We build moving axes for a large maker of packaging machines, which reopens our price every year. We need a brushless AC servo motor with absolute position feedback for the next range of axes.

1. Volume is 10,000 a year. The price is to be 260 euros at most, falling 3% a year for three years.
2. Torque is 2 Nm at standstill, 1.4 Nm continuous at 6,000 rpm and 8 Nm peak. It must run smoothly at creep speed. Air is at 40 °C, with no fan. No brake.
3. Our drive has a 600 V DC link, and gives 3 A continuous and 12 A peak. It needs the winding temperature as data.
4. Machine side: flange 72 mm square, pilot 60 j6, four M6 screws on a 75 mm circle, tightened from behind. Shaft end 14 k6 x 30 with a 5 mm key.
5. The shaft takes 400 N radially at the middle of its end. Bearings last 15,000 h at 6,000 rpm under that load.
6. IP67 with both plugs mated.
7. Room: 240 mm behind the flange face with the cables leaving sideways, and 90 mm above the shaft axis, plugs included. Mass 4.5 kg at most, because the motor travels.
8. Plugs: M23 x 1 for power, six places, with quick lock; sealed RJ45 with two extra 24 V contacts for data at 100 Mbit/s.
9. Each outlet is aimed by hand over at least 220 degrees and then holds against 3 Nm. A push of 100 N up or down on either plug must not open a joint.
10. Position survives power loss over at least 3,000 turns. The feedback unit is changed on the machine with hand tools, without resetting the rotor angle.
11. The maker winds and machines motors. Its winder uses a needle that needs a free lane of 1.6 mm. Final wiring is by hand, so leads must be crimped in the open.

The designer's answer:

**What the shaft end asks for**

I start at the shaft, because its loads are fixed. The 400 N acts 15 mm ahead of the flange face. With the front bearing's middle 19 mm behind that face, the overhang is 34 mm. The rear bearing sits 122 mm further back, so the front one carries 400 × 156 / 122 = 511 N and the rear one 111 N. A 6203 is rated at 9.6 to 10 kN depending on make, which gives (9,600 / 511)³ × 10⁶ / (60 × 6,000) = 18,000 h at the low end and about 21,000 h at the high end. The rear bearing can be a 6201.

Bending at the 17 mm seat is 32 × 13.6 Nm / (π × 17³) = 28 MPa. The 8 Nm peak twists the shaft end. If I count only an 11 mm bar under the keyway, that is 31 MPa, beside 34 MPa of bending from 400 N at 11 mm. Together they make 64 MPa, or 190 with a notch factor of 3; heat-treated 42CrMo4 withstands about 400 in reversed bending. Its seats can be ground.

The front bearing locates the rotor. Its aluminium seat is 0.025 mm tight, and a seat 60 K warmer opens by about 0.024 mm against steel, so at nominal sizes the ring just stays gripped. Loose tolerances undo that, so a tighter fit or retaining compound must be settled. The rear bearing floats under a 90 N wave spring, in a hardened steel bush so that it doesn't slide on aluminium.

**Torque within the length**

A distributed winding has long, crossing end turns that carry current and make no torque. Twelve teeth with a coil each have heads only 5.3 mm beyond the stack, so I take those. The coils leave the 1.6 mm lane for the needle, which a paper closer and resin then fill. Each has 44 turns of 0.53 mm wire, and four in series make a phase.

I estimate 49 V per 1,000 rpm between terminals. At 6,000 rpm the crest is 6 × 49 × √2 = 416 V, which leaves the 600 V link room to push current. Torque at 2.7 A is √3 × 49 × 2.7 / 104.7 = 2.2 Nm before losses. At 12 A the same line gives 9.7 Nm, and saturation takes part of it; I expect about 8.5 Nm.

The rotor has eight poles of surface magnets. Twelve teeth and eight poles cog every 15 degrees, so I split the magnets into five rows, each turned 3 degrees from the last, and the pulls nearly cancel. A magnet of 2.85 g pulls outward with 18 N at full speed. A glass-epoxy bandage holds it, and the running gap outside that is 0.4 mm.

Price enters here. The stator sheet sees 400 Hz, so I take 0.35 mm electrical steel to keep its losses down. The rotor core turns with the field and sees nearly steady flux, so plain 1 mm sheet does, with 76 pieces where the stator has 212. At over two million stator sheets a year, both come from progressive dies.

Copper loss at standstill is 3 × 2.7² × 2.4 Ω = 52 W cold, and more when hot. The wire carries 12 A/mm², which is high for a motor without a fan. Alumina-filled epoxy therefore fills the slots and both winding heads, and carries heat to the housing and on to the flange.

**Five sections on one axis**

A cast stator housing would need at least a degree of draft over 81 mm, or 1.4 mm a side, all of it to be machined out of the bore. An aluminium extrusion has no draft, costs one modest die and is sawn to length. Its section is a cross. Four arms hold the M4 tie bolts and key the lobes of the stack, and four corner channels let a ball-ended key, tilted a few degrees past the rear collar, reach the machine's M6 screws.

The other sections are aluminium die castings, turned where they register. Iron would be stiffer, but it is nearly three times as dense, and the motor travels under a mass limit.

I make the front as two castings. With one, the bearing web would narrow the front to 27 mm, and neither the potting mandrel nor the rotor could pass. With two, the front housing is potted to the stator over a mandrel that draws out forward. The flange shield then brings in the rotor, already on its bearings, and four M4 screws hold it. At 3 Nm each clamps with about 3.75 kN, and friction at 36 mm radius holds 0.15 × 4 × 3,750 × 0.036 = 81 Nm against the 8 Nm peak.

**Feedback that comes off in one piece**

An encoder fixed straight to the shaft is shorter, but changing it means working on the shaft. I buy an optical unit with its own bearings that counts 4,096 turns. It is screwed into the rear cap and driven through a two-jaw coupling with a polyurethane element. The element has 0.4 mm of end play on each side, and heat moves the shaft by only about 0.1 mm. Cap, encoder and data outlet leave together after four screws and one small plug.

A dowel lets the cap seat only one way. The encoder's three equal ears still fit three ways, and two upset commutation, so a key must be added. The coupling can go together half a turn out, but with four pole pairs that is two whole electrical turns, so commutation is unchanged. A cast shroud round the coupling keeps slack leads out of it.

**Two outlets that turn**

An upright power connector would send plug and cable through the 90 mm ceiling, so the outlet lies level on an elbow. Its neck turns in a square base, braked by a sleeve of hard FKM rubber that I expect to slip at about 3.5 Nm. The data outlet is a narrow housing over the encoder, which uses length that is already spent. Its neck runs down into the cap for a long journal, and a tolerance ring brakes it at about 4 Nm. These small bodies are zinc die castings, because they carry grooves, bosses and thin ribs that would be costly to mill.

A push on a plug tries to pry its housing open. In the power outlet, two horns on the elbow reach into the hood's bore and hold its front down, so the single M2.5 screw isn't left to do it alone. In the data outlet, ribs tie the floor to its neck so that the gasket stays squeezed.

The data outlet holds a board that reads the encoder and the winding sensor and talks to the drive. No cable runs outside. Three phase leads and two earth leads pass up the power neck, each with a loop round the rear bearing hub. One earth lead ends on the elbow itself. The loops let the other four be drawn out of the barrel and crimped in the open, and later take up the swivel's twist.

**Order of building**

The stator is wound, its connection ring soldered, and the whole potted in its housing. The rear shield goes on with the leads through it, then the tie bolts. The rotor enters from the front. The power outlet is built over the leads, and the encoder unit closes the rear.

**Check against the brief**

- Price: neither the 260 euros nor the yearly 3% fall is costed; quotes must come before release, above all for the encoder. The extrusion and the plain rotor sheet serve it.
- Torque: about 2.2 Nm at 2.7 A before losses and 8.5 Nm at 12 A are estimates. These, the 1.4 Nm at speed, the winding's temperature and the smoothness are to be tested. Magnets 80 K warmer lose about 9% of their flux, so the peak could miss 8 Nm; it must be recalculated hot, and the stack lengthened if short.
- Drive and winding temperature: by estimate, 2.7 A and a 416 V crest fit. The board is to read the sensor and send it as data, but its Ethernet controller isn't in the model yet. One for 100 Mbit/s and the drive's protocol must be chosen, and the link tested.
- Flange (72 mm square, pilot 60, holes on 75), shaft end (14 x 30 mm, key 5), M23 thread with six places, and RJ45 with two 24 V contacts: met. That both plugs lock and seal is to be tested.
- Bearings: 18,000 h by basic rating against 15,000 h, met. Grease life is to be tested.
- IP67: every joint has an O-ring, gasket, lip seal, sealant or press fit. To be tested.
- Room: with both outlets square to the side, 195 mm of 240 behind the flange face and 79.5 mm of 90 above the axis, met. As drawn, the data outlet points 17.5 degrees further back and reaches 211 mm. Turned to the rear, the data outlet would reach 245 mm. Both plug axes lie under 67 mm, so plugs up to 46 mm across fit.
- Mass: 3.9 kg of 4.5, met.
- Aiming: 275 degrees for power and 246 for data, with the other outlet as drawn and no plugs fitted. Each stops against the other, and plugs meet sooner, so 220 degrees with both plugs mated is to be tested.
- Holding torque and the 100 N push: to be tested.
- Position: 4,096 turns against 3,000, met. Changing the unit needs only hand tools; that the angle repeats is to be tested once the encoder has its key.
- Winding and wiring: the open crimps are met. The needle's lane is drawn at exactly 1.6 mm, with nothing spare for loose turns, so a trial winding must prove it.

A weak spot that I accept: the connection ring is potted and can be changed only with the wound stator. One stays open: the data board lives in a closed shell on a hot motor, so its temperature must be worked out before its parts are chosen.

design.py (build123d, millimetres) builds the pieces and their assembly, and ends with product, the parts list, where each made piece names the folder of its shop programs. Its other words: bodies: what moves as one, the first standing still; joins: how the copies of a body hold; joints: a tree, each at 0 in the pose drawn; holds_by: the pair that keeps a setting, or hand, or load; cables: drawn only; order: each copy with the way it comes from, and how far; show: about six seconds of the product at work; stands: false if it is held, hung or bolted down; mounted: what a wall, door or bench holds; in_place: wound, tied or threaded where it sits; carries: the load of its use; yearly: how many are made in a year; spec: the ratings, loads, sizes and flows of such a product; drives: what moves each axis. Part 1 of 3:

FILE: design.py
"""Permanent-magnet servo motor: 72 mm flange, 2 Nm, 6000 rpm, IP67, no brake, absolute encoder, two swivelling outlets."""

import math
from functools import cache

from build123d import *


# Pieces of the motor proper have Z along the shaft, from the flange face to the rear, and Y up.
# Pieces of the two outlets have Z up from their pad, and the outlet points along -Y.

# ---- Shop allowances
DRAFT, CORE_DRAFT = 1, 2  # degrees on the outside and on the cores of die castings
STOCK = 0.6  # on cast faces that are machined
SLIP, BEARING_FIT = 0.04, 0.01  # on diameter
RING_PRESS, BUSH_PRESS, SEAT_PRESS, DOWEL_PRESS, HUB_PLAY = 0.07, 0.06, 0.025, 0.02, 0.06  # on diameter
PITCH = {2: 0.4, 2.5: 0.45, 3: 0.5, 4: 0.7, 5: 0.8, 22: 1}
CLEAR = {2: 2.2, 2.5: 2.9, 3: 3.4, 4: 4.5}
SIX_LOBE = {"Flange screw": (4, 25), "Tie bolt": (4, 100), "Cap screw": (4, 12), "Base screw": (3, 10), "Foot screw": (3, 8), "Hood screw": (2.5, 8)}  # thread and length of the screws that show
CORD, GROOVE_W, GROOVE_DEPTH = 1.5, 2, 1.2  # all O-rings have the same cord, squeezed by a fifth

# ---- Stations behind the flange face
FLANGE_T = 8
FRONT_SEAM, STATOR_FRONT, STATOR_REAR, COLLAR_FRONT, CAP_SEAM, CAP_ROOT, REAR_END = 20, 38, 119, 144, 154, 164, 195

# ---- Section of the body: a crowned square with four corner channels and a shallow band in two opposite sides
HALF, CROWN_FLAT, CORNER_R = 36, 17, 45
ARM, CHANNEL_FILLET, CHANNEL_CHAMFER, SCOOP_R, SCOOP_END = 22, 6, 5.8, 6.3, 36
BAND_HALF, BAND_DEPTH, ARMS, EDGE_BLEND = 12, 0.7, (0, 90, 180, 270), 0.8
BOLT_ALONG, BOLT_OUT = 17.5, 31.5  # a flange screw in one corner of each arm, a tie bolt in the other
NOTCH_R, FLANGE_SEAT, TIE_SEAT = 5, 6, 26.5

# ---- Flange, IEC 60072 B5: pilot 60 j6, four holes on a 75 circle
PILOT_D, PILOT_H, MOUNT_PCD, MOUNT_D = 60, 3, 75, 6.5
WASHER_SEAT_D, WASHER_SEAT_DEPTH = 12.4, 0.4  # takes an M6 washer, ISO 7089 or ISO 7092
DISH_R, DISH_FLOOR, NOSE_R, NOSE_FACE = 27, 9.5, 17.6, 2
SEAL_ID, SEAL_OD, SEAL_W, SEAL_AT = 20, 30, 7, 2.5  # DIN 3760 shaft seal
FRONT_BEARING, FRONT_BEARING_AT = (17, 40, 12, 24.4), 13  # 6203: bore, outside, width, inner ring; 21,000 h at 6000 rpm with 400 N on the shaft
FRONT_HUB_R, FRONT_HUB_END, HUB_POCKET_FLOOR, SEAL_BACK_D = 23, 29, 15, 27
BORE_CLIP_D, BORE_CLIP_T = 42.5, 1.75  # DIN 472 40 x 1.75
FLANGE_SPIGOT_D, SPIGOT_L = 57, 5
FLANGE_TAP = 12.1
ARM_POCKET_W = 2 * (BOLT_ALONG - NOTCH_R - 1.5)  # leaves a wall to the flange screw's notch, and a land beside the tie bolt's pocket

# ---- Stator: twelve wound teeth
YOKE_D, SLEEVE_WALL, LOBE_PLAY = 64, 1.6, 0.1
LOBES = [(turn, SLEEVE_WALL - ARM, 13.7, HALF - SLEEVE_WALL - BAND_DEPTH * (turn % 180 == 0)) for turn in ARMS]  # they key the stack, and stop short of the tie bolts
FRONT_ROOM_R, REAR_ROOM_R, ROOM_SIDE, ROOM_WIDE, ROOM_OUT, FRONT_ROOM_END = 29.7, 30.2, 14, 19.5, 32.8, 26.2
SHEET, SHEET_COAT, SHEETS, REGISTER_L = 0.35, 0.0025, 212, 2.5  # the strip has bonding varnish on both faces
SHEET_PITCH = SHEET + 2 * SHEET_COAT
STACK_L = SHEET_PITCH * SHEETS  # stacked to this height within a sheet, which leaves 0.7 to the rear spigot
STACK_AT = STATOR_FRONT + REGISTER_L  # it stops on the front housing's spigot
STACK_END = STACK_AT + STACK_L
TEETH, BORE_D, TOOTH_W, TOOTH_NECK, TOOTH_ROOT, SLOT_R, SLOT_GAP, TIP_T = 12, 36.4, 5, 19.6, 27.8, 28, 2, 0.8
LINER_T, LINER_BEND, NEEDLE_LANE = 0.25, 0.3, 1.6
CLOSER_AT, CLOSER_W, CLOSER_T, CLOSER_PROUD = 19.95, 4.2, 0.3, 2
END_PLATE_T, END_WALL_H, END_WALL_T, END_R, END_TAB_H, END_TAB_T = 1.5, 8, 1.1, 29.1, 6, 1.2
COIL_IN, COIL_OUT, LEAD_R, LEAD_SPREAD, LEAD_D = 20.3, 27.45, 23.5, 3, 0.8
BOARD_T, RING_ID, RING_AT, PHASE_PAD_R = 1.6, 35, STACK_END + END_WALL_H, 26.4
PHASE_COILS = (0, 1, 2)  # where U, V and W begin
SENSOR_ANGLE, SENSOR_R, SENSOR_HOLE_R, SENSOR_HOLE_D, SENSOR_LEAD_D = 270, 25.3, 26.4, 3, 1.4  # at the bottom, away from the phase leads
LEAD_HOLE_D, PHASE_HOLE_D, PHASE_LEAD_D = 1, 1.4, 1.8
POTTING_R, POTTING_END = 29.7, RING_AT + BOARD_T + 1.4

# ---- Rotor: eight poles in five staggered rows
POLES, ROWS, MAGNET_ARC = 8, 5, 35.5
STAGGER = 360 / math.lcm(TEETH, POLES) / ROWS  # the rows span one period of the cogging, and cancel it
CORE_D, MAGNET_OD, BANDAGE_OD, GLUE_GAP = 30, 35, 35.6, 0.06
ROTOR_SHEET, ROTOR_SHEETS, VENT_D, VENT_R = 1, 76, 2, 12.2
TAB_W, TAB_H = 4, 1.4
BALANCE_D, BALANCE_T, RING_EDGE = 33, 4, 0.3

# ---- Shaft: end 14 k6 x 30, key DIN 6885 A 5 x 5 x 22, centre hole DIN 332 D M5
END_D, END_L, KEY_W, KEY_L, KEY_DEPTH, KEY_AT, KEY_TURN = 14, 30, 5, 22, 3, -15, -9
KEYWAY_W = KEY_W - 0.03  # P9
CENTRE_M, CENTRE_TAP, CENTRE_MOUTH = 5, 12.5, 8.1
COLLAR_D, CORE_SEAT_D, REAR_NECK_D, TAIL_D, SLEEVE_AT = 21.5, 19, 16.4, 8, 1.5
REAR_BEARING, REAR_BEARING_AT = (12, 32, 10, 18.4), 136  # 6201
SHAFT_CLIP_D, SHAFT_CLIP_T = 11.5, 1  # DIN 471 12 x 1
TAIL_AT, TAIL_CENTRE, TAIL_FLAT = 149, 3, 3.2

# ---- Jaw coupling and encoder
HUB_D, HUB_L, JAW_H, JAW_R, SPIDER_T, SPIDER_ARM = 18, 7, 4.5, 4.7, 5, 3
SPIDER_PLAY, SPIDER_PRESS = 0.4, 0.1  # end play on each side of the element; its arms are tight between the jaws
TAIL_END = TAIL_AT + HUB_L
ENCODER_AT, ENCODER_L, ENCODER_D, ENCODER_PILOT, EAR_T, EAR_R, EAR_START = 169, 21, 41, 44, 2, 25.3, 30
ENCODER_SOCKET_R, ENCODER_SOCKET_ANGLE, ENCODER_PLUG, ENCODER_LEAD_D = 16, -30, (2.8, 8, 7), 2.4  # on the front face, where a finger reaches it

# ---- Rear shield
GUARD_AT, REAR_HUB_AT, REAR_HUB_R, WEB_FRONT, WEB_REAR, SPRING_L, SPRING_ID, LIP_D = 128, 135, 21, 143.5, 148, 2, 24.8, 20
SHROUD_D, SHROUD_GAP = 24.6, 0.7  # round the coupling; its gap to the encoder is too narrow for a lead
BUSH_D, BUSH_EDGE, BUSH_PLAY = 37, 0.5, 0.035  # the floating bearing slides in a steel bush, whose press fit takes 0.023 of the play at most
BUSH_BAND, BUSH_RELIEF = 7, 0.16  # the bush is tight only ahead of the stiff web
CAP_SPIGOT_D, TIE_TAP = 65, 9
WEB_HOLE_R, EARTH_ANGLE, EARTH_SEAT, SOCKET_ANGLE, SOCKET_D = 25.2, 135, 141.5, 245, 6
LUG_T, LUG_REACH, LUG_H, WASHER_T, EARTH_TAP = 0.8, 5.1, 7.2, 0.4, 5.5  # both earth screws
EARTH_BOSS_D, EARTH_BOSS_H, EARTH_SPOT_D = 5.8, 0.3, 7  # spot-faced and left bare
POWER_X, POWER_Z, POWER_PAD = 4.5, 133, 37.5
PAD_W, PAD_HOLE_D, FOOT_HOLE_D, PAD_TAP = 29, 19.5, 20.2, 5.4
PLATE_L, PLATE_H, PLATE_T, PLATE_Z, PLATE_SEAT = 30, 32, 0.5, 138, 35.4
RIVET_D, RIVET_L, RIVETS = 2, 3, ((-11.5, -13), (11.5, 13))  # along the motor, and up

# ---- Encoder cap
CAP_ROOT_R, CAP_END_R, CAP_ROOM_R, CAP_FLOOR_T = 33.8, 32, 29.9, 4.5
CAP_SCREW_X, CAP_SCREW_Y, CAP_SEAT, CAP_NOTCH_R, CAP_TAP = 30.5, 25, 160, 4.5, 7.1
FLUTE_R, FLUTE_W, FLUTE_ANGLE = 31.2, 2.4, 38
PAD_BLEND, BADGE_SEAT = 1.5, (46, 13, 0.4)
DOWEL_D, DOWEL_L, DOWEL_XY = 3, 8, (24.2, -30.5)  # keeps the commutation angle
PAD_BOSS = (5.1, 30.55)
MODULE_X, MODULE_Z, MODULE_PAD, MODULE_PAD_START, MODULE_TURN = -6, 181, 36, 156.5, 17.5

# ---- Both swivels: flange 28 square, holes 22.6 apart
BASE_W, BASE_CORNER, BASE_HOLES, BASE_POCKET_R, BASE_COLLAR_R = 28, 2.5, 22.6, 3.2, 13.3
STEM_D, SNAP_D, SNAP_OD, SNAP_T, SNAP_PLAY, STEM_PROUD, BASE_RING_D = 16, 15.2, 18.6, 1.2, 0.2, 2.8, 22
BASE_H, BASE_SEAT, BASE_LIP = 12, 5.5, 2.5
JOURNAL_D, PASSAGE_D, STEM_END, CABLE_SLEEVE_L = 20, 12.5, -STEM_PROUD, 18  # the connector's neck
FRICTION_H, FRICTION_ROOM, FRICTION_TEETH, FRICTION_TOOTH_W, FRICTION_CAMS, FRICTION_CAM_W, FRICTION_PRESS = 4.4, 5, 3, 3, 9, 3.7, 0.45
FOOT_H, FOOT_SEAT = 5.8, 3.3
FOOT_SPIGOT_D, FOOT_END, FOOT_CORES_MEET, FLOOR_PASSAGE_D, FLOOR_RING_AT = 20.6, -6.5, 1.5, 10.5, -3  # the foot's bore runs on down into the cap
GRIP_GROOVE_D, GRIP_AT, GRIP_W = 15, -0.4, 5  # the module's tolerance ring

# ---- Power connector, M23 x 1, six poles
BARREL_Z, HOOD_R, HOOD_FRONT, HOOD_BACK, HOOD_TOP, BACK_HALF, LEDGE_Z, NECK_R = 28, 13.5, 21, 14.5, 41, 6, 37.5, 13
HOOD_SCREW_Y, SUNK_D = 11, 5.6
HOOD_ROOM_R, HOOD_ROOM_END = 9, 4
ELBOW_ROOM_W, ELBOW_POCKET_W, ELBOW_FLOOR, ELBOW_ROOF, ELBOW_ROOM_END, SHELL_EARTH_Z = 15, 7.4, 22, 32.8, 6.4, 27
TONGUE_D, TONGUE_PLAY, TONGUE_TOP, TONGUE_TIP, TONGUE_SEAT_END = 19, 0.1, 26, -13.8, -1.5
HOOD_SEAL_R, HOOD_SEAL_TOP, HOOD_SEAL_BEND = 11.2, 6.4, 3  # about the barrel's axis
BARREL_L, BARREL_THREAD, BARREL_NOSE_D, BARREL_NOSE_L, THREAD_L, BARREL_COLLAR_D = 20, 23, 21.6, 5.5, 8.5, 25
LOCK_SLOT_D, LOCK_SLOT_R = 5, 13.35
BARREL_SPIGOT_D, BARREL_SPIGOT_L, HOOD_THREAD_L, BARREL_RING_D = 22, 6, 7.5, 20  # M22 x 1, with an O-ring in its relief
INSERT_D, INSERT_DEPTH, INSERT_FLOOR, INSERT_WALL, INSERT_BAND = 19.8, 12, 2, 1.2, 3
HOLDER_T, HOLDER_HUB_L, TOWER_D, TOWER_L, NEST_D, NEST_L = 2, 4, 5.6, 12.5, 3.8, 2
GATE_FLAT, PEG_D, PEG_R, PEG_ANGLE = 0.6, 1.8, 7.4, 36  # the gates of holder and carrier keep clear of the barrel's bore
PIN_R, PIN_D, PIN_NOSE = 6, 2, 0.8
PIN_TIP, EARTH_LEADS_BY = 1.5, 1  # a plug meets the key first, then the earth pin, then the phases
PIN_COLLAR_D, PIN_COLLAR_L, PIN_BODY_D, PIN_END, CRIMP_BORE, CRIMP_L = 3.5, 1.2, 2.6, -8, 1.3, 5
PINS_FITTED = 4  # earth, U, V, W; the two places for a brake stay empty

# ---- Interface module
FLOOR_Z, SEAM_Z, SHELL_TOP, SHELL_WALL, SHELL_DRAFT = 6, 9.5, 43.5, 2.5, 1.3
SHELL_HALF, SHELL_FRONT, NOSE_BACK, NOSE_LEAN, NOSE_HALF, SHOULDER_Y, FLUTE_CORNER = 14, 51.7, 18.5, 6, 7.6, 7.9, 3.4
STEP_FRONT, STEP_SEAM, STEP_TOP, STEP_SEAT = 57.7, 11.8, 17.3, 7.3
SOCKET_FRONT, SOCKET_HALF, SOCKET_MID, SOCKET_TOP, SOCKET_WALL = 64.3, 10.5, 28.5, 41.3, 1.2
LATCH_Y, LATCH_L, LATCH_H, LATCH_OUT = -60.3, 3.5, 2.8, 1.5
STEP_SCREW, SIDE_SCREW = (10.5, -54.9), (10.3, -13)
GASKET_T, GASKET_SINK, FLOOR_RIM = 1.5, 1.2, 0.9
FLOOR_RIB_X, FLOOR_RIB_W, FLOOR_RIB_TOP, FLOOR_RIB_ENDS, FLOOR_COLLAR_R, FLOOR_COLLAR_TOP = 5.8, 1.8, 18.5, (-42, -7.5), 7, 13
COLLAR_RIB_W, COLLAR_RIB_R, COLLAR_RIB_SPREAD = 2.4, 12, 34  # two short ribs tie the long ones to the collar, and carry a push on the socket into the neck
CARD_Z, CARD_HALF, CARD_FRONT, CARD_BACK, CARD_TAB = 22.4, 10.6, -48.2, 4, 13
CARD_SCREWS, CARD_RESTS = ((0, 9.8), (7.4, -28.5)), ((-8.6, -45.5), (8.6, -45.5))
JACK_W, JACK_L, JACK_H = 15.8, 15.8, 13.2  # shielded RJ45
JACK_HOLES = (((6.35, 5.46), 3.25), ((8.13, 8.89), 1.57))  # its pegs and shield legs
JACK_BLADES = (3, 2.4)  # the legs of its two 24 V contacts
HEADERS, HEADER_H = {"encoder": (0, -3.6, 6), "sensor": (0, 3.1, 2)}, 7.3  # x, y and poles, under the board

BOLT_R, BOLT_ANGLE = math.hypot(BOLT_ALONG, BOLT_OUT), math.degrees(math.atan2(BOLT_OUT, BOLT_ALONG))
FLANGE_SCREW_ANGLE, TIE_BOLT_ANGLE = BOLT_ANGLE, 180 - BOLT_ANGLE
FLANGE_SCREWS, TIE_BOLTS, MOUNT_HOLES = (
    [(r * math.cos(math.radians(start + turn)), r * math.sin(math.radians(start + turn))) for turn in ARMS] for r, start in ((BOLT_R, FLANGE_SCREW_ANGLE), (BOLT_R, TIE_BOLT_ANGLE), (MOUNT_PCD / 2, 45)))
CAP_SCREWS = [(x * CAP_SCREW_X, y * CAP_SCREW_Y) for x in (-1, 1) for y in (-1, 1)]
BASE_SCREWS = [(x * BASE_HOLES / 2, y * BASE_HOLES / 2) for x in (-1, 1) for y in (-1, 1)]
ON_BASE, FLIP = (Align.CENTER, Align.CENTER, Align.MIN), Rot(180, 0, 0)


# ================================================================ Shared sketches and features
def lean(depth, angle=DRAFT):
    return depth * math.tan(math.radians(angle))


def polar(r, angle):
    return r * math.cos(math.radians(angle)), r * math.sin(math.radians(angle))


def level(z, way=1):
    """A sketch plane across Z; way is the side that it faces."""
    return Plane((0, 0, z), x_dir=(1, 0, 0), z_dir=(0, 0, way))


def half_section(*points):
    """Radii and heights, to be revolved about Z."""
    with BuildSketch(Plane.XZ) as s:
        Polygon(*points, align=None)
    return s.sketch


def ring_section(inner_d, outer_d, z0, z1, edge=0.0):
    with BuildSketch(Plane.XZ) as s:
        with Locations((inner_d / 2, z0)):
            Rectangle((outer_d - inner_d) / 2, z1 - z0, align=(Align.MIN, Align.MIN))
        if edge:
            chamfer(s.vertices(), edge)
    return s.sketch


def drill_depth(m, tap_depth):
    """The tap drill goes a pitch and a half further than the tap."""
    return round(tap_depth + 1.5 * PITCH[m] + 0.1, 1)


class BlindHole(BasePartObject):
    """A drilled hole with its point, down from the workplane; with tap_depth it is tapped, and d is the thread."""

    def __init__(self, d, depth=None, tap_depth=None):
        r = (d - PITCH[d]) / 2 if tap_depth else d / 2
        depth = depth or drill_depth(d, tap_depth)
        thread = [(d / 2, 0), (d / 2, -tap_depth), (r, -tap_depth)] if tap_depth else [(r, 0)]
        points = [(0, 0), *thread, (r, -depth), (0, -depth - 0.6 * r)]
        super().__init__(Solid.revolve(Face(Wire.make_polygon([(x, 0, z) for x, z in points])), 360, Axis.Z), mode=Mode.SUBTRACT)


def crowned_square(z, inset=0.0):
    """Each side is flat in the middle and falls away to a corner on the 90 circle."""
    half, corner = HALF - inset, polar(CORNER_R - 1.03 * inset, 45)
    with BuildSketch(level(z)) as s:
        with BuildLine():
            for turn in range(0, 360, 90):
                a, b, c, d = (Vector(*p).rotate(Axis.Z, turn) for p in ((corner[0], -corner[1]), (half, -CROWN_FLAT), (half, CROWN_FLAT), corner))
                Line(b, c)
                TangentArc(c, d, tangent=c - b)
                TangentArc(b, a, tangent=b - c)
        make_face()
    return s.sketch


def channel(z, wider=0.0, root="round"):
    """The channel in the corner between +X and +Y."""
    with BuildSketch(level(z)) as s:
        with Locations((ARM - wider, ARM - wider)):
            Rectangle(ARM, ARM, align=(Align.MIN, Align.MIN))
        inner = s.vertices().sort_by_distance((0, 0))[0]
        if root == "round":
            fillet(inner, CHANNEL_FILLET + wider)
        else:
            chamfer(inner, CHANNEL_CHAMFER + 0.6 * wider)
            fillet(s.vertices().sort_by_distance((0, 0))[:2], EDGE_BLEND)
    return s.sketch


def cross_section(z, less=0.0, root="round"):
    """The crowned square less its four channels, with the edges of the arms rounded."""
    with BuildSketch() as s:
        add(crowned_square(0, less))
        add(all_round(channel(0, less, root)), mode=Mode.SUBTRACT)
        fillet([v for v in s.vertices() if abs(min(abs(v.X), abs(v.Y)) - ARM + less) < 0.01 and max(abs(v.X), abs(v.Y)) > BOLT_OUT], EDGE_BLEND)
    return s.sketch.moved(Location((0, 0, z)))


def band(z, deeper=0.0):
    """The shallow band in the +X side."""
    floor = HALF - BAND_DEPTH - deeper
    with BuildSketch(level(z)) as s:
        Polygon((floor, -BAND_HALF), (floor + 2, -BAND_HALF - 4), (floor + 2, BAND_HALF + 4), (floor, BAND_HALF), align=None)
    return s.sketch


def lobed(z, r, lobes, less=0.0):
    """A circle with square lobes in the arms of the body; a lobe is its arm's angle, its two sides and its reach."""
    with BuildSketch(level(z)) as s:
        Circle(r - less)
        for turn, right, left, out in lobes:
            with Locations(Rot(0, 0, turn) * Pos(out / 2, (right + left) / 2)):
                RectangleRounded(out - 2 * less, left - right - 2 * less, 1.3 - less)
    return s.sketch


def screw_notch(z, xy, r, toward):
    """Room for a screw's head, open toward the outside."""
    with BuildSketch(level(z)) as s:
        with Locations(Location(xy, toward) * Location((15, 0))):
            SlotCenterToCenter(30, 2 * r)
    return s.sketch


def all_round(part, count=4):
    return [part.rotate(Axis.Z, 360 * k / count) for k in range(count)]


def between(*sketches):
    """The drafted body between like sketches."""
    with BuildPart() as p:
        loft(sketches, ruled=True)
    return p.part


def disc(z, r, xy=(0, 0)):
    with BuildSketch(level(z)) as s:
        with Locations(xy):
            Circle(r)
    return s.sketch


def cored(places, d, mouth, floor):
    """Cast holes, d across at the mouth: leads for the drill, or only to keep the wall even."""
    with BuildPart() as p:
        with Locations(level(mouth, math.copysign(1, floor - mouth))):
            Cone(d / 2, d / 2 - lean(abs(floor - mouth), 1.5), abs(floor - mouth), align=ON_BASE)
    return [Pos(*xy) * p.part for xy in places]


def rib(angle, r0, r1, z0, z1, w):
    """A radial rib, w wide at its top z1."""
    def top(z, wide):
        with BuildSketch(level(z)) as s:
            with Locations(polar((r0 + r1) / 2 - (wide - w) / 4, angle)):
                RectangleRounded(r1 - r0 + (wide - w) / 2, wide, 0.45 * wide, rotation=angle)
        return s.sketch
    return between(top(z0, w + 2 * lean(abs(z1 - z0), CORE_DRAFT)), top(z1, w))


def spigot_section(d, face, way, length=SPIGOT_L):
    """Radii and heights of a turned spigot with its lead-in, from its tip to the rim of the face it stands on."""
    r, tip = (d - SLIP) / 2, face + way * length
    return [(r - 0.6, tip), (r, tip - way * 0.6), (r, face), (CORNER_R + 1, face)]


def spigot_stock(d, face, way, length=SPIGOT_L):
    points = spigot_section(d, face, way, length)
    r, tip = points[0]
    return half_section((r - 1, tip + way), *points, (CORNER_R + 1, tip + way))


def ring_groove(d, middle):
    return ring_section(d - 2 * GROOVE_DEPTH, d + 1, middle - GROOVE_W / 2, middle + GROOVE_W / 2)


def bore_section(d, mouth, floor, inner_d):
    """Radii and heights of a bored seat with its lead-in, from the mouth to its shoulder."""
    way = math.copysign(1, floor - mouth)
    return [(d / 2 + 0.5, mouth), (d / 2, mouth + 0.5 * way), (d / 2, floor), (inner_d / 2, floor)]


def bore_stock(d, mouth, floor):
    out = mouth - math.copysign(1, floor - mouth)
    return half_section((0, out), (d / 2 + 1.5, out), *bore_section(d, mouth, floor, 0))


# ================================================================ Flange shield
FLANGE_RING_AT = FRONT_SEAM + 2.3
FRONT_BEARING_END = FRONT_BEARING_AT + FRONT_BEARING[2]
FRONT_SEAT_D = FRONT_BEARING[1] - SEAT_PRESS  # N6: still tight when the shield is 60 K warmer
FLANGE_CORES_MEET = FRONT_BEARING_AT - 1.5
PILOT = [(PILOT_D / 2 - 0.5, -PILOT_H), (PILOT_D / 2, 0.5 - PILOT_H), (PILOT_D / 2, 0), (CORNER_R + 1, 0)]


def flange_front_cores():
    xy, deep = (BOLT_ALONG, BOLT_OUT), FLANGE_SEAT + STOCK
    notches = all_round(between(screw_notch(-STOCK, xy, NOTCH_R + lean(deep, CORE_DRAFT), 90), screw_notch(FLANGE_SEAT, xy, NOTCH_R, 90)))
    return notches + cored(MOUNT_HOLES, MOUNT_D - 0.5, -STOCK, FLANGE_T - WASHER_SEAT_DEPTH)


def arm_core(mouth, floor):
    """A pocket in the joint face, between the spigot and the outer wall"""
    with BuildPart() as p:
        with BuildSketch(level(mouth)) as s:
            Rectangle(ARM_POCKET_W, 33.4, align=(Align.CENTER, Align.MIN))
            Circle(FLANGE_SPIGOT_D / 2 + 1, mode=Mode.SUBTRACT)
            fillet(s.vertices(), 1)
        extrude(amount=floor - mouth, taper=1.5)
    return p.part


@cache
def flange_casting():
    front, rear, tip = -STOCK, FRONT_SEAM + STOCK, FRONT_SEAM + SPIGOT_L
    slim, at_plate, scoop = lean(rear - front), lean(FLANGE_T - front), polar(MOUNT_PCD / 2, 45)
    seal_r, seat_r, back_r = SEAL_OD / 2 - STOCK, FRONT_BEARING[1] / 2 - STOCK, SEAL_BACK_D / 2
    pocket_r, web, floor = FLANGE_SPIGOT_D / 2 - 2.7, FRONT_BEARING_AT, HUB_POCKET_FLOOR
    with BuildPart() as p:
        loft([crowned_square(front), crowned_square(FLANGE_T, at_plate)], ruled=True)
        loft([cross_section(FLANGE_T, at_plate), cross_section(rear, slim)], ruled=True)
        add(all_round(between(disc(FLANGE_T, SCOOP_R, scoop), disc(rear, SCOOP_R + slim - at_plate, scoop))), mode=Mode.SUBTRACT)
        add(all_round(between(disc(FLANGE_T - WASHER_SEAT_DEPTH, WASHER_SEAT_D / 2, scoop), disc(FLANGE_T, SCOOP_R, scoop))), mode=Mode.SUBTRACT)
        add(all_round(between(band(FLANGE_T, at_plate), band(rear, slim)), 2), mode=Mode.SUBTRACT)
        # pilot, spigot and bearing hub
        revolve(half_section((0, -PILOT_H - STOCK), (PILOT_D / 2 + 0.4, -PILOT_H - STOCK), (PILOT_D / 2 + 0.5, front), (0, front)), Axis.Z)
        revolve(half_section((0, rear), (FLANGE_SPIGOT_D / 2 + STOCK, rear), (FLANGE_SPIGOT_D / 2 + 0.4, tip), (FRONT_HUB_R + 1, tip), (FRONT_HUB_R + 1, FRONT_HUB_END), (0, FRONT_HUB_END)), Axis.Z)
        # the dish round the seal's nose
        revolve(half_section((0, -5), (DISH_R + 0.3, -5), (DISH_R - 0.3, DISH_FLOOR - 1), (DISH_R - 1.3, DISH_FLOOR), (NOSE_R + 1.3, DISH_FLOOR), (NOSE_R + 0.3, DISH_FLOOR - 1), (NOSE_R, NOSE_FACE),
                             (seal_r + 0.2, NOSE_FACE), (seal_r - 0.1, SEAL_AT + SEAL_W - STOCK), (back_r + 0.2, SEAL_AT + SEAL_W - STOCK), (back_r, FLANGE_CORES_MEET), (0, FLANGE_CORES_MEET)), Axis.Z, mode=Mode.SUBTRACT)
        # bearing seat and the ribbed pocket round it
        revolve(half_section((0, FLANGE_CORES_MEET), (back_r, FLANGE_CORES_MEET), (back_r + 0.2, web + STOCK), (seat_r - 0.2, web + STOCK), (seat_r + 0.3, FRONT_HUB_END), (FRONT_HUB_R, FRONT_HUB_END), (FRONT_HUB_R + 0.4, floor + 0.6),
                             (FRONT_HUB_R + 1, floor), (pocket_r - 0.9, floor), (pocket_r - 0.3, floor + 0.6), (pocket_r + 0.1, FRONT_HUB_END + 1), (0, FRONT_HUB_END + 1)), Axis.Z, mode=Mode.SUBTRACT)
        add([rib(turn, FRONT_HUB_R - 1.5, pocket_r + 2, floor - 0.5, FRONT_SEAM, 2.2) for turn in range(45, 360, 90)])
        add(flange_front_cores(), mode=Mode.SUBTRACT)
        add(all_round(arm_core(rear, 5.5)) + cored(FLANGE_SCREWS, CLEAR[4] - 0.4, rear, FLANGE_SEAT) + cored(TIE_BOLTS, 5.6, rear, 2.5), mode=Mode.SUBTRACT)
    return p.part


@cache
def make_flange_shield():
    with BuildPart() as p:
        add(flange_casting())
        revolve(half_section((0, -5), (0, -PILOT_H), *PILOT, (CORNER_R + 1, -5)), Axis.Z, mode=Mode.SUBTRACT)
        revolve(bore_stock(SEAL_OD, NOSE_FACE, SEAL_AT + SEAL_W), Axis.Z, mode=Mode.SUBTRACT)
        revolve(spigot_stock(FLANGE_SPIGOT_D, FRONT_SEAM, 1), Axis.Z, mode=Mode.SUBTRACT)
        revolve(ring_groove(FLANGE_SPIGOT_D, FLANGE_RING_AT), Axis.Z, mode=Mode.SUBTRACT)
        revolve(bore_stock(FRONT_SEAT_D, FRONT_HUB_END, FRONT_BEARING_AT), Axis.Z, mode=Mode.SUBTRACT)
        revolve(ring_section(FRONT_BEARING[1] - 1, BORE_CLIP_D, FRONT_BEARING_END, FRONT_BEARING_END + BORE_CLIP_T + 0.1), Axis.Z, mode=Mode.SUBTRACT)
        with PolarLocations(MOUNT_PCD / 2, 4, 45):
            Hole(MOUNT_D / 2)
        with PolarLocations(BOLT_R, 4, FLANGE_SCREW_ANGLE):
            Hole(CLEAR[4] / 2)
    return p.part


# ================================================================ Front housing, over the front winding head
def winding_room(mouth, floor, r, lobes):
    """Room for a winding head; its lobes keep the wall even, and leave four arcs of the spigot"""
    with BuildPart() as p:
        extrude(lobed(mouth, r, lobes), abs(floor - mouth), dir=(0, 0, floor - mouth), taper=1.5)
        fillet(p.faces().sort_by_distance((0, 0, floor))[0].outer_wire().edges(), 0.5)
    return p.part


@cache
def front_room():
    return winding_room(STATOR_FRONT + REGISTER_L, FRONT_ROOM_END, FRONT_ROOM_R, [(turn, -ROOM_SIDE, ROOM_SIDE - 2.5, ROOM_OUT) for turn in ARMS])


@cache
def rear_room():
    """The top lobe is split round the screws of the connector's base, and a side lobe is stepped round the plate's rivet."""
    screw = BASE_HOLES / 2
    top = [(90, -ROOM_WIDE, ROOM_SIDE, 29.8), (90, 2.6 - screw - POWER_X, screw - POWER_X - 2.6, ROOM_OUT + 1.5), (90, screw - POWER_X + 2.6, ROOM_SIDE, ROOM_OUT)]
    side = [(180, -ROOM_WIDE, -RIVETS[0][1] - RIVET_D, ROOM_OUT), (180, -ROOM_SIDE, ROOM_SIDE, ROOM_OUT - 1.8)]
    return winding_room(STATOR_REAR - REGISTER_L, WEB_FRONT, REAR_ROOM_R, top + side + [(turn, -ROOM_WIDE, ROOM_SIDE, ROOM_OUT) for turn in (0, 270)])


def tie_pocket(z, wider):
    with BuildSketch(level(z)) as s:
        with Locations((NOTCH_R - BOLT_ALONG + wider, BOLT_OUT - NOTCH_R + 0.3 - wider)):
            RectangleRounded(20, 20, NOTCH_R - 0.5 + wider, align=(Align.MAX, Align.MIN))
    return s.sketch


def front_housing_rear_cores():
    return cored(FLANGE_SCREWS, 4, STATOR_FRONT + STOCK, FRONT_SEAM + FLANGE_TAP + 3)


@cache
def front_housing_casting():
    front, rear, tip = FRONT_SEAM - STOCK, STATOR_FRONT + STOCK, STATOR_FRONT + REGISTER_L
    slim, scoop, bore_r = lean(rear - front), polar(MOUNT_PCD / 2, 45), FLANGE_SPIGOT_D / 2 - STOCK
    with BuildPart() as p:
        loft([cross_section(front, slim), cross_section(rear)], ruled=True)
        add(all_round(between(disc(front, SCOOP_R + 0.25, scoop), disc(SCOOP_END, SCOOP_R - 0.05, scoop))), mode=Mode.SUBTRACT)
        add(all_round(between(band(front, slim), band(rear)), 2), mode=Mode.SUBTRACT)
        add(all_round(between(tie_pocket(front, lean(TIE_SEAT - front, CORE_DRAFT)), tie_pocket(TIE_SEAT, 0))), mode=Mode.SUBTRACT)
        loft([disc(rear, YOKE_D / 2 + 0.5), disc(tip, YOKE_D / 2 + 0.4)])
        add(front_room(), mode=Mode.SUBTRACT)
        loft([disc(front, bore_r + 0.2), disc(FRONT_ROOM_END, bore_r - 0.1)], mode=Mode.SUBTRACT)
        add(cored(TIE_BOLTS, CLEAR[4] - 0.4, TIE_SEAT, rear) + cored(FLANGE_SCREWS, 3, front, front + 9) + front_housing_rear_cores(), mode=Mode.SUBTRACT)
    return p.part


@cache
def make_front_housing():
    with BuildPart() as p:
        add(front_housing_casting())
        revolve(ring_section(0, 2 * CORNER_R, FRONT_SEAM - 1, FRONT_SEAM), Axis.Z, mode=Mode.SUBTRACT)
        revolve(bore_stock(FLANGE_SPIGOT_D, FRONT_SEAM, FRONT_SEAM + SPIGOT_L + 0.5), Axis.Z, mode=Mode.SUBTRACT)
        revolve(spigot_stock(YOKE_D, STATOR_FRONT, 1, REGISTER_L), Axis.Z, mode=Mode.SUBTRACT)
        with PolarLocations(BOLT_R, 4, TIE_BOLT_ANGLE):
            Hole(CLEAR[4] / 2)
        with Locations(level(FRONT_SEAM, -1)), PolarLocations(BOLT_R, 4, -FLANGE_SCREW_ANGLE):
            BlindHole(4, tap_depth=FLANGE_TAP)
    return p.part


# ================================================================ Stator
def housing_section(z, stock=0.0):
    """The extruded profile, with a passage for a tie bolt in each arm; its lobes are broached and its lands bored."""
    with BuildSketch() as s:
        add(cross_section(0))
        add(all_round(band(0), 2), mode=Mode.SUBTRACT)
        add(lobed(0, YOKE_D / 2, LOBES, stock), mode=Mode.SUBTRACT)
        with PolarLocations(BOLT_R, 4, TIE_BOLT_ANGLE):
            Circle(CLEAR[4] / 2, mode=Mode.SUBTRACT)
    return s.sketch.moved(Location((0, 0, z)))


@cache
def make_stator_housing():
    with BuildPart() as p:
        extrude(housing_section(STATOR_FRONT), STATOR_REAR - STATOR_FRONT, dir=(0, 0, 1))
        for mouth, way in ((STATOR_FRONT, 1), (STATOR_REAR, -1)):
            loft([disc(mouth, YOKE_D / 2 + 0.5), disc(mouth + way, YOKE_D / 2 - 0.5)], mode=Mode.SUBTRACT)  # lead-in
    return p.part


def slot_corners():
    """A slot along +X between two parallel-sided teeth, from its opening round to its opening."""
    def on_tooth(along):
        return tuple(Vector(along, -TOOTH_W / 2).rotate(Axis.Z, 180 / TEETH))[:2]
    side = [(BORE_D / 2 - 1, SLOT_GAP / 2), (BORE_D / 2 + TIP_T, SLOT_GAP / 2), on_tooth(TOOTH_NECK), on_tooth(TOOTH_ROOT)]
    return [(x, -y) for x, y in side] + [(SLOT_R, 0)] + side[::-1]


def slots():
    with BuildSketch() as one:
        Polygon(*slot_corners(), align=None)
        fillet(one.vertices().filter_by_position(Axis.X, TOOTH_NECK - 0.3, YOKE_D), 0.4)
    with BuildSketch() as s:
        with PolarLocations(0, TEETH, 180 / TEETH):
            add(one.sketch)
    return s.sketch


def lamination_outline():
    return lobed(0, (YOKE_D - SLIP) / 2 + LOBE_PLAY, LOBES, LOBE_PLAY)


@cache
def make_stator_lamination():
    with BuildPart() as p:
        with BuildSketch():
            add(lamination_outline())
            Circle(BORE_D / 2, mode=Mode.SUBTRACT)
            add(slots(), mode=Mode.SUBTRACT)
        extrude(amount=SHEET)
    return p.part


LINER_L = STACK_L + 2 * END_PLATE_T


def liner_corners():
    """The outside of the folded paper: from the slot's opening along the back of one tooth's tip, round the slot and back along the next tip."""
    first, *middle, last = (Vector(*corner) for corner in slot_corners()[1:-1])
    return [first + (middle[0] - first).normalized() * 0.1, *middle, last + (middle[-1] - last).normalized() * 0.1]


def liner_section():
    with BuildSketch() as s:
        with BuildLine():
            outside = FilletPolyline(*liner_corners(), radius=LINER_BEND + LINER_T)
            offset(outside, LINER_T, side=Side.LEFT)
        make_face()
    return s.sketch


@cache
def make_slot_liner():
    with BuildPart() as p:
        extrude(liner_section(), LINER_L, dir=(0, 0, 1))
    return p.part


CLOSER_L = LINER_L + 2 * CLOSER_PROUD


@cache
def make_slot_closer():
    """Paper folded to a T, pushed in after winding: its head laps the liner's lips and shuts the slot, its doubled stem parts the two phases."""
    with BuildPart() as p:
        with BuildSketch():
            with Locations((CLOSER_AT, 0)):
                Rectangle(CLOSER_T, CLOSER_W, align=(Align.MIN, Align.CENTER))
                Rectangle(SLOT_R - LINER_T - 0.05 - CLOSER_AT, 2 * CLOSER_T, align=(Align.MIN, Align.CENTER))
        extrude(amount=CLOSER_L)
    return p.part


@cache
def make_end_insulator():
    """Covers the ends of the teeth; its wall and tabs hold the coil heads."""
    less = lean(END_WALL_H, 0.6)
    with BuildPart() as p:
        with BuildSketch():
            Circle(END_R - 0.5)
            Circle(BORE_D / 2 + 0.3, mode=Mode.SUBTRACT)
            add(slots(), mode=Mode.SUBTRACT)
        extrude(amount=END_PLATE_T)
        revolve(half_section((END_R - END_WALL_T, 0), (END_R, 0), (END_R - less, END_WALL_H), (END_R - END_WALL_T + less, END_WALL_H)), Axis.Z)
        with Locations(level(END_WALL_H)), PolarLocations(END_R, TEETH, 180 / TEETH):  # gaps that let the resin through
            Box(4, 4, 5, mode=Mode.SUBTRACT)
        with BuildSketch(level(END_PLATE_T)):
            with PolarLocations(COIL_IN - END_TAB_T / 2, TEETH):
                Rectangle(END_TAB_T, TOOTH_W - 0.4)
        extrude(amount=END_TAB_H - END_PLATE_T, taper=0.6)
    return p.part


COIL_WINDOW = (TOOTH_W + 2 * LINER_T, LINER_L)


def coil_build(r):
    """The winding fills its half of the slot, less the lane that the needle runs in."""
    return lean(r, 180 / TEETH) - NEEDLE_LANE / 2 / math.cos(math.pi / TEETH) - COIL_WINDOW[0] / 2


@cache
def make_coil():
    """Forty-four turns on the tooth along +X, which fill 62% of its 18.8 mm2; drawn as one body with its two ends"""
    wide, long = COIL_WINDOW
    with BuildPart() as p:
        for r in (COIL_IN, COIL_OUT):
            with BuildSketch(Plane.YZ.offset(r)):
                RectangleRounded(wide + 2 * coil_build(r), long + 2 * coil_build(r), coil_build(r) + 0.5)
        loft(ruled=True)
        Cylinder(COIL_OUT, 2 * long, rotation=(0, 0, 180), mode=Mode.INTERSECT)
        Box(2 * YOKE_D, wide, long, mode=Mode.SUBTRACT)
        with BuildSketch(level(long / 2 + 1)):
            with Locations((LEAD_R, -LEAD_SPREAD), (LEAD_R, LEAD_SPREAD)):
                Circle(LEAD_D / 2)
        extrude(amount=END_WALL_H - END_PLATE_T + BOARD_T - 0.3)
    return p.part


def on_coil(k, r, across):
    return tuple(Vector(r, across).rotate(Axis.Z, 360 * k / TEETH))[:2]


@cache
def make_connection_ring():
    """Joins the coils, four in series to a phase, in star."""
    with BuildPart() as p:
        with BuildSketch():
            Circle(END_R)
            Circle(RING_ID / 2, mode=Mode.SUBTRACT)
            with Locations(*[on_coil(k, LEAD_R, side * LEAD_SPREAD) for k in range(TEETH) for side in (-1, 1)]):
                Circle(LEAD_HOLE_D / 2, mode=Mode.SUBTRACT)
            with Locations(*[on_coil(k, PHASE_PAD_R, LEAD_SPREAD) for k in PHASE_COILS]):
                Circle(PHASE_HOLE_D / 2, mode=Mode.SUBTRACT)
            with Locations(polar(SENSOR_HOLE_R, SENSOR_ANGLE)):
                Circle(SENSOR_HOLE_D / 2, mode=Mode.SUBTRACT)
        extrude(amount=BOARD_T)
    return p.part


def make_winding_sensor():
    """A glass body of 1.6 in two sleeves, each of which bears the full test voltage."""
    with BuildPart() as p:
        Box(3, 5, 2.6, align=ON_BASE)
        fillet(p.edges().filter_by(Axis.Z), 0.8)
    return p.part


SENSOR_LEADS_AT = RING_AT - 0.2
SENSOR_PLACE = Rot(0, 0, SENSOR_ANGLE) * Pos(SENSOR_R, 0, STACK_END + END_PLATE_T + coil_build(SENSOR_R)) * Rot(0, -180 / TEETH, 0)
LINER_PLACES = [Pos(0, 0, STACK_AT - END_PLATE_T) * Rot(0, 0, (k + 0.5) * 360 / TEETH) for k in range(TEETH)]
CLOSER_PLACES = [Pos(0, 0, -CLOSER_PROUD) * place for place in LINER_PLACES]
COIL_PLACES = [Pos(0, 0, STACK_AT + STACK_L / 2) * Rot(0, 0, k * 360 / TEETH) for k in range(TEETH)]
INSULATOR_PLACES = [Pos(0, 0, STACK_AT) * FLIP, Pos(0, 0, STACK_END)]


def slot_resin():
    """Fills each slot's opening and the needle's lane."""
    lip = CLOSER_AT - 0.4
    with BuildSketch(level(STACK_AT - END_PLATE_T)) as s:
        with PolarLocations(0, TEETH, 180 / TEETH):
            side = [(BORE_D / 2 + 0.05, SLOT_GAP / 2), (lip, SLOT_GAP / 2), (lip + 0.2, CLOSER_W / 2), (CLOSER_AT + CLOSER_T + 0.05, CLOSER_W / 2 + 0.1), (COIL_IN + 0.4, NEEDLE_LANE / 2 - 0.01), (COIL_OUT, NEEDLE_LANE / 2 - 0.01)]
            Polygon(*[(x, -y) for x, y in side], *side[::-1], align=None)
    return s.sketch

def make_potting():
    """Poured under vacuum into the stator and front housing, before the rear shield goes on. A stepped mandrel keeps the bore free,
    and a drafted ring on the stack forms the rear head; both draw off along the axis."""
    with BuildPart() as p:
        add(front_room())
        with BuildSketch(level(STATOR_FRONT)):
            add(lobed(0, FRONT_ROOM_R, LOBES))
            Circle(YOKE_D / 2, mode=Mode.SUBTRACT)
        extrude(amount=REGISTER_L)
        add(make_stator_housing(), mode=Mode.SUBTRACT)
        with Locations((0, 0, STACK_END)):
            Cone(POTTING_R, POTTING_R - lean(POTTING_END - STACK_END, 0.5), POTTING_END - STACK_END, align=ON_BASE)
        mandrel = [(FRONT_HUB_R + 1, 0), (FRONT_HUB_R + 1, FRONT_HUB_END + 1), (BORE_D / 2, FRONT_HUB_END + 1), (BORE_D / 2, RING_AT), (RING_ID / 2, RING_AT), (RING_ID / 2, CAP_SEAM)]
        revolve(half_section((0, 0), *mandrel, (0, CAP_SEAM)), Axis.Z, mode=Mode.SUBTRACT)
        revolve(ring_section(0, 2 * END_R - 1, STACK_AT - END_PLATE_T, STACK_END + END_PLATE_T), Axis.Z, mode=Mode.SUBTRACT)
        add([place * make_end_insulator() for place in INSULATOR_PLACES], mode=Mode.SUBTRACT)
        add([place * make_coil() for place in COIL_PLACES], mode=Mode.SUBTRACT)
        add([SENSOR_PLACE * make_winding_sensor(), Pos(0, 0, RING_AT) * make_ring(RING_ID, 2 * END_R, BOARD_T)], mode=Mode.SUBTRACT)
        extrude(slot_resin(), LINER_L, dir=(0, 0, 1))
        add([place * make_slot_closer() for place in CLOSER_PLACES], mode=Mode.SUBTRACT)
        with BuildSketch(level(SENSOR_LEADS_AT)):  # where the leads come out
            with Locations(*[on_coil(k, PHASE_PAD_R, LEAD_SPREAD) for k in PHASE_COILS], polar(SENSOR_HOLE_R, SENSOR_ANGLE)):
                Circle(SENSOR_HOLE_D / 2)
        extrude(amount=POTTING_END - SENSOR_LEADS_AT, mode=Mode.SUBTRACT)
    return p.part


# ================================================================ Rotor
REAR_BEARING_END = REAR_BEARING_AT + REAR_BEARING[2]
CORE_END = STACK_AT + ROTOR_SHEET * ROTOR_SHEETS
CORE_SEAT_AT, CORE_SEAT_END = STACK_AT - BALANCE_T, CORE_END + BALANCE_T + 1
SHAFT_STEPS = [  # diameter, from, to
    (END_D, -END_L, 0),
    (FRONT_BEARING[0] + BEARING_FIT, 0, FRONT_BEARING_END),
    (COLLAR_D, FRONT_BEARING_END, CORE_SEAT_AT),
    (CORE_SEAT_D, CORE_SEAT_AT, CORE_SEAT_END),
    (REAR_NECK_D, CORE_SEAT_END, REAR_BEARING_AT),
    (REAR_BEARING[0] + BEARING_FIT, REAR_BEARING_AT, TAIL_AT),
    (TAIL_D, TAIL_AT, TAIL_END),
]
SHAFT_EDGE = 0.5


def shaft_outline(grinding=0.0):
    """Radii and stations, with a lead-in at the free end of each step."""
    points = []
    for d, z0, z1 in SHAFT_STEPS:
        more = 0 if d in (COLLAR_D, REAR_NECK_D) else grinding
        r, edge = d / 2 + more, SHAFT_EDGE + more
        points += [(r - edge, z0), (r, z0 + edge)] if z0 <= 0 else [(r, z0)]
        points += [(r, z1 - edge), (r - edge, z1)] if z1 > CORE_SEAT_AT else [(r, z1)]
    return points


@cache
def make_shaft():
    with BuildPart() as p:
        revolve(half_section((0, -END_L), *shaft_outline(), (0, TAIL_END)), Axis.Z)
        revolve(ring_section(SHAFT_CLIP_D, REAR_NECK_D, REAR_BEARING_END, REAR_BEARING_END + SHAFT_CLIP_T + 0.1), Axis.Z, mode=Mode.SUBTRACT)
        with Locations(level(-END_L, -1)):
            BlindHole(CENTRE_M, tap_depth=CENTRE_TAP)
        for end, way, mouth in ((-END_L, 1, CENTRE_MOUTH), (TAIL_END, -1, TAIL_CENTRE)):
            revolve(half_section((0, end), (mouth / 2, end), (0, end + way * lean(mouth / 2, 60))), Axis.Z, mode=Mode.SUBTRACT)
        with BuildSketch(Plane((0, END_D / 2 - KEY_DEPTH, KEY_AT), x_dir=(0, 0, 1), z_dir=(0, 1, 0))):
            SlotOverall(KEY_L, KEYWAY_W)
        extrude(amount=KEY_W, mode=Mode.SUBTRACT)
        # keyway for the tabs of the rotor laminations
        with BuildSketch(Plane((0, CORE_SEAT_D / 2 - TAB_H, 0), x_dir=(0, 0, 1), z_dir=(0, 1, 0))):
            SlotCenterPoint(((STACK_AT + CORE_SEAT_END + TAB_W) / 2, 0), (STACK_AT, 0), TAB_W)
        extrude(amount=TAB_W, mode=Mode.SUBTRACT)
        with Locations((0, TAIL_FLAT, TAIL_AT)):  # drives the coupling hub, and sets it to the magnets
            Box(TAIL_D, TAIL_D, HUB_L, align=(Align.CENTER, Align.MIN, Align.MIN), mode=Mode.SUBTRACT)
    return p.part


def make_key():
    with BuildPart() as p:
        with BuildSketch(Plane((0, 0, 0), x_dir=(0, 0, 1), z_dir=(0, 1, 0))):
            SlotOverall(KEY_L, KEY_W)
        extrude(amount=KEY_W)
        chamfer(p.faces().sort_by(Axis.Y)[-1].edges(), 0.25)
    return p.part


def rotor_bore():
    with BuildSketch() as s:
        Circle((CORE_SEAT_D + SLIP) / 2)
        with Locations((0, CORE_SEAT_D / 2 - TAB_H + 0.2)):
            RectangleRounded(TAB_W - 0.1, TAB_W, 0.5, align=(Align.CENTER, Align.MIN), mode=Mode.SUBTRACT)
    return s.sketch


@cache
def make_rotor_lamination():
    with BuildPart() as p:
        with BuildSketch():
            Circle(CORE_D / 2)
            add(rotor_bore(), mode=Mode.SUBTRACT)
            with PolarLocations(VENT_R, POLES):
                Circle(VENT_D / 2, mode=Mode.SUBTRACT)
        extrude(amount=ROTOR_SHEET)
    return p.part


ROW_L = ROTOR_SHEET * ROTOR_SHEETS / ROWS


def make_magnet():
    with BuildPart() as p:
        revolve(ring_section(CORE_D + GLUE_GAP, MAGNET_OD, 0.05, ROW_L - 0.05), Axis.Z, MAGNET_ARC)
    return p.part


def make_ring(inner_d, outer_d, length, edge=0.0):
    with BuildPart() as p:
        revolve(ring_section(inner_d, outer_d, 0, length, edge), Axis.Z)
    return p.part


def make_bandage():
    return make_ring(MAGNET_OD + GLUE_GAP, BANDAGE_OD, ROWS * ROW_L)


def make_balance_ring():
    """Shrunk on hot; the two rings shut in the rotor's stack."""
    return make_ring(CORE_SEAT_D - RING_PRESS, BALANCE_D, BALANCE_T, RING_EDGE)


SLEEVE_BORE, SLEEVE_L = FRONT_BEARING[0] - 0.02, FRONT_BEARING_AT - SLEEVE_AT


def make_seal_sleeve():
    """The hardened track of the seal's lip; it also locks the front bearing on the shaft."""
    return make_ring(SLEEVE_BORE, SEAL_ID, SLEEVE_L, RING_EDGE)


def jaws():
    with BuildSketch() as s:
        Circle(HUB_D / 2)
        with Locations((SPIDER_ARM / 2, SPIDER_ARM / 2), (-SPIDER_ARM / 2 - HUB_D, -SPIDER_ARM / 2 - HUB_D)):
            Rectangle(HUB_D, HUB_D, align=(Align.MIN, Align.MIN), mode=Mode.INTERSECT)
        Circle(JAW_R, mode=Mode.SUBTRACT)
    return s.sketch


def hub_bore():
    with BuildSketch() as s:
        Circle((TAIL_D + HUB_PLAY) / 2)
        with Locations((0, TAIL_FLAT + HUB_PLAY / 2)):
            Rectangle(TAIL_D, TAIL_D, align=(Align.CENTER, Align.MIN), mode=Mode.SUBTRACT)
    return s.sketch


@cache
def make_coupling_hub():
    """It slips onto the flat of the shaft's tail, and retaining compound takes up the play."""
    with BuildPart() as p:
        extrude(jaws(), HUB_L + JAW_H, dir=(0, 0, 1))
        Cylinder(HUB_D / 2, HUB_L, align=ON_BASE)
        extrude(hub_bore(), HUB_L, dir=(0, 0, 1), mode=Mode.SUBTRACT)
    return p.part


@cache
def make_coupling_element():
    """Hard polyurethane: no backlash, but it gives where the two shafts are out of line."""
    with BuildPart() as p:
        for turn in (0, 90):
            with BuildSketch(Plane.YZ.rotated((0, 0, turn))) as arm:
                Rectangle(SPIDER_ARM + SPIDER_PRESS, SPIDER_T)
                chamfer(arm.vertices(), 0.6)  # leads the jaws in
            extrude(amount=HUB_D / 2 - 0.3, both=True)
        Cylinder(JAW_R - 0.2, SPIDER_T)
        Hole(JAW_R - 2.4)
    return p.part


# ================================================================ Rear shield
SPRING_END = REAR_BEARING_END + SPRING_L
LIP_END, SHROUD_END, CAP_REGISTER_AT = SPRING_END + 3, ENCODER_AT - SHROUD_GAP, CAP_SEAM - SPIGOT_L - 0.4
POWER_PLANE = Plane((POWER_X, POWER_PAD, POWER_Z), x_dir=(0, 0, 1), z_dir=(0, 1, 0))
PLATE_PLANE = Plane((-PLATE_SEAT, 0, PLATE_Z), x_dir=(0, 0, 1), z_dir=(-1, 0, 0))
FRAME_EARTH = Plane((*polar(WEB_HOLE_R, EARTH_ANGLE), EARTH_SEAT), x_dir=(*polar(1, EARTH_ANGLE + 90), 0), z_dir=(0, 0, -1))
PAD_CORE_L = 15
CORNER_CORES = [(x * DOWEL_XY[0], y * DOWEL_XY[1]) for x, y in ((1, -1), (-1, 1), (-1, -1))]  # the dowel stands in the fourth corner, and the last is opposite it
SIDE_CORES = [polar(BOLT_R + 0.6, turn + side * (BOLT_ANGLE - 0.5)) for turn in ARMS for side in (-1, 1)]


def pad_core(plane, d=PAD_HOLE_D):
    """The cored cable way under a swivel."""
    with BuildPart() as p:
        with Locations(plane.offset(STOCK)):
            Cone(d / 2, d / 2 + lean(PAD_CORE_L, CORE_DRAFT), PAD_CORE_L, align=(Align.CENTER, Align.CENTER, Align.MAX))
    return p.part


def earth_boss(plane):
    """As cast; the plane is its finished face."""
    with BuildPart() as p:
        with Locations(plane.offset(-EARTH_BOSS_H)):
            Cone(EARTH_BOSS_D / 2, EARTH_BOSS_D / 2 - 0.1, EARTH_BOSS_H + STOCK, align=ON_BASE)
    return p.part


def rear_hub():
    """Its collar reaches forward to the potted winding, and keeps the leads' loops off the shaft."""
    with BuildPart() as p:
        revolve(half_section((0, GUARD_AT), (REAR_HUB_R - 0.4, GUARD_AT), (REAR_HUB_R, WEB_FRONT - 0.8), (REAR_HUB_R + 0.8, WEB_FRONT), (0, WEB_FRONT)), Axis.Z)
        add(rib(EARTH_ANGLE, REAR_HUB_R - 3, REAR_ROOM_R + 2, WEB_FRONT + 0.5, EARTH_SEAT + EARTH_BOSS_H, 7))
        add(earth_boss(FRAME_EARTH))
    return p.part


def coupling_shroud():
    """It stands on the hub's lip, and keeps the slack of the sensor's and the encoder's leads off the coupling"""
    bore_r, draft = LIP_D / 2 + 0.2, lean(SHROUD_END - LIP_END, CORE_DRAFT)
    root_r = SHROUD_D / 2 + draft
    return half_section((bore_r, LIP_END), (root_r + 0.8, LIP_END), (root_r, LIP_END + 0.8), (SHROUD_D / 2, SHROUD_END), (bore_r + draft, SHROUD_END))


@cache
def rear_shield_casting():
    front, rear, tip = STATOR_REAR - STOCK, CAP_SEAM + STOCK, STATOR_REAR - REGISTER_L
    slim, seat_r, register_r = lean(COLLAR_FRONT - front), BUSH_D / 2 - STOCK, CAP_SPIGOT_D / 2 - STOCK
    with BuildPart() as p:
        loft([cross_section(front, slim, "flat"), cross_section(COLLAR_FRONT, 0, "flat")], ruled=True)
        loft([crowned_square(COLLAR_FRONT), crowned_square(rear, lean(rear - COLLAR_FRONT))], ruled=True)
        add(between(band(front, slim), band(COLLAR_FRONT)), mode=Mode.SUBTRACT)
        with BuildSketch(POWER_PLANE.offset(STOCK)) as pad:
            with Locations((front - POWER_Z, 0)):
                Rectangle(PAD_W + 0.1, PAD_W, align=(Align.MIN, Align.CENTER))
            fillet(pad.vertices().group_by(Axis.X)[-1], BASE_CORNER + (PAD_W - BASE_W) / 2)
        extrude(amount=-5)
        loft([disc(tip, YOKE_D / 2 + 0.4), disc(front, YOKE_D / 2 + 0.5)])
        # winding room, web, bearing hub and the cap's register
        add(rear_room(), mode=Mode.SUBTRACT)
        add(rear_hub())
        revolve(half_section((0, GUARD_AT - 1), (BUSH_D / 2 + 0.7, GUARD_AT - 1), (BUSH_D / 2 + 0.5, REAR_HUB_AT), (seat_r + 0.3, REAR_HUB_AT), (seat_r - 0.2, SPRING_END - STOCK), (LIP_D / 2, SPRING_END - STOCK), (LIP_D / 2 + 0.2, LIP_END), (REAR_HUB_R - 2, LIP_END), (REAR_HUB_R - 0.5, WEB_REAR),
                             (register_r - 0.9, WEB_REAR), (register_r - 0.1, WEB_REAR + 0.8), (register_r + 0.2, rear + 1), (0, rear + 1)), Axis.Z, mode=Mode.SUBTRACT)
        revolve(coupling_shroud(), Axis.Z)
        add(pad_core(POWER_PLANE), mode=Mode.SUBTRACT)
        add(cored(TIE_BOLTS, 3, front, front + 9) + cored(CAP_SCREWS, 3, rear, rear - 7.5) + cored([DOWEL_XY], DOWEL_D - 0.4, rear, CAP_SEAM - DOWEL_L / 2 - 1), mode=Mode.SUBTRACT)
        add(cored(CORNER_CORES, 5, rear, WEB_REAR) + cored(SIDE_CORES, 3.6, rear, WEB_REAR), mode=Mode.SUBTRACT)
    return p.part
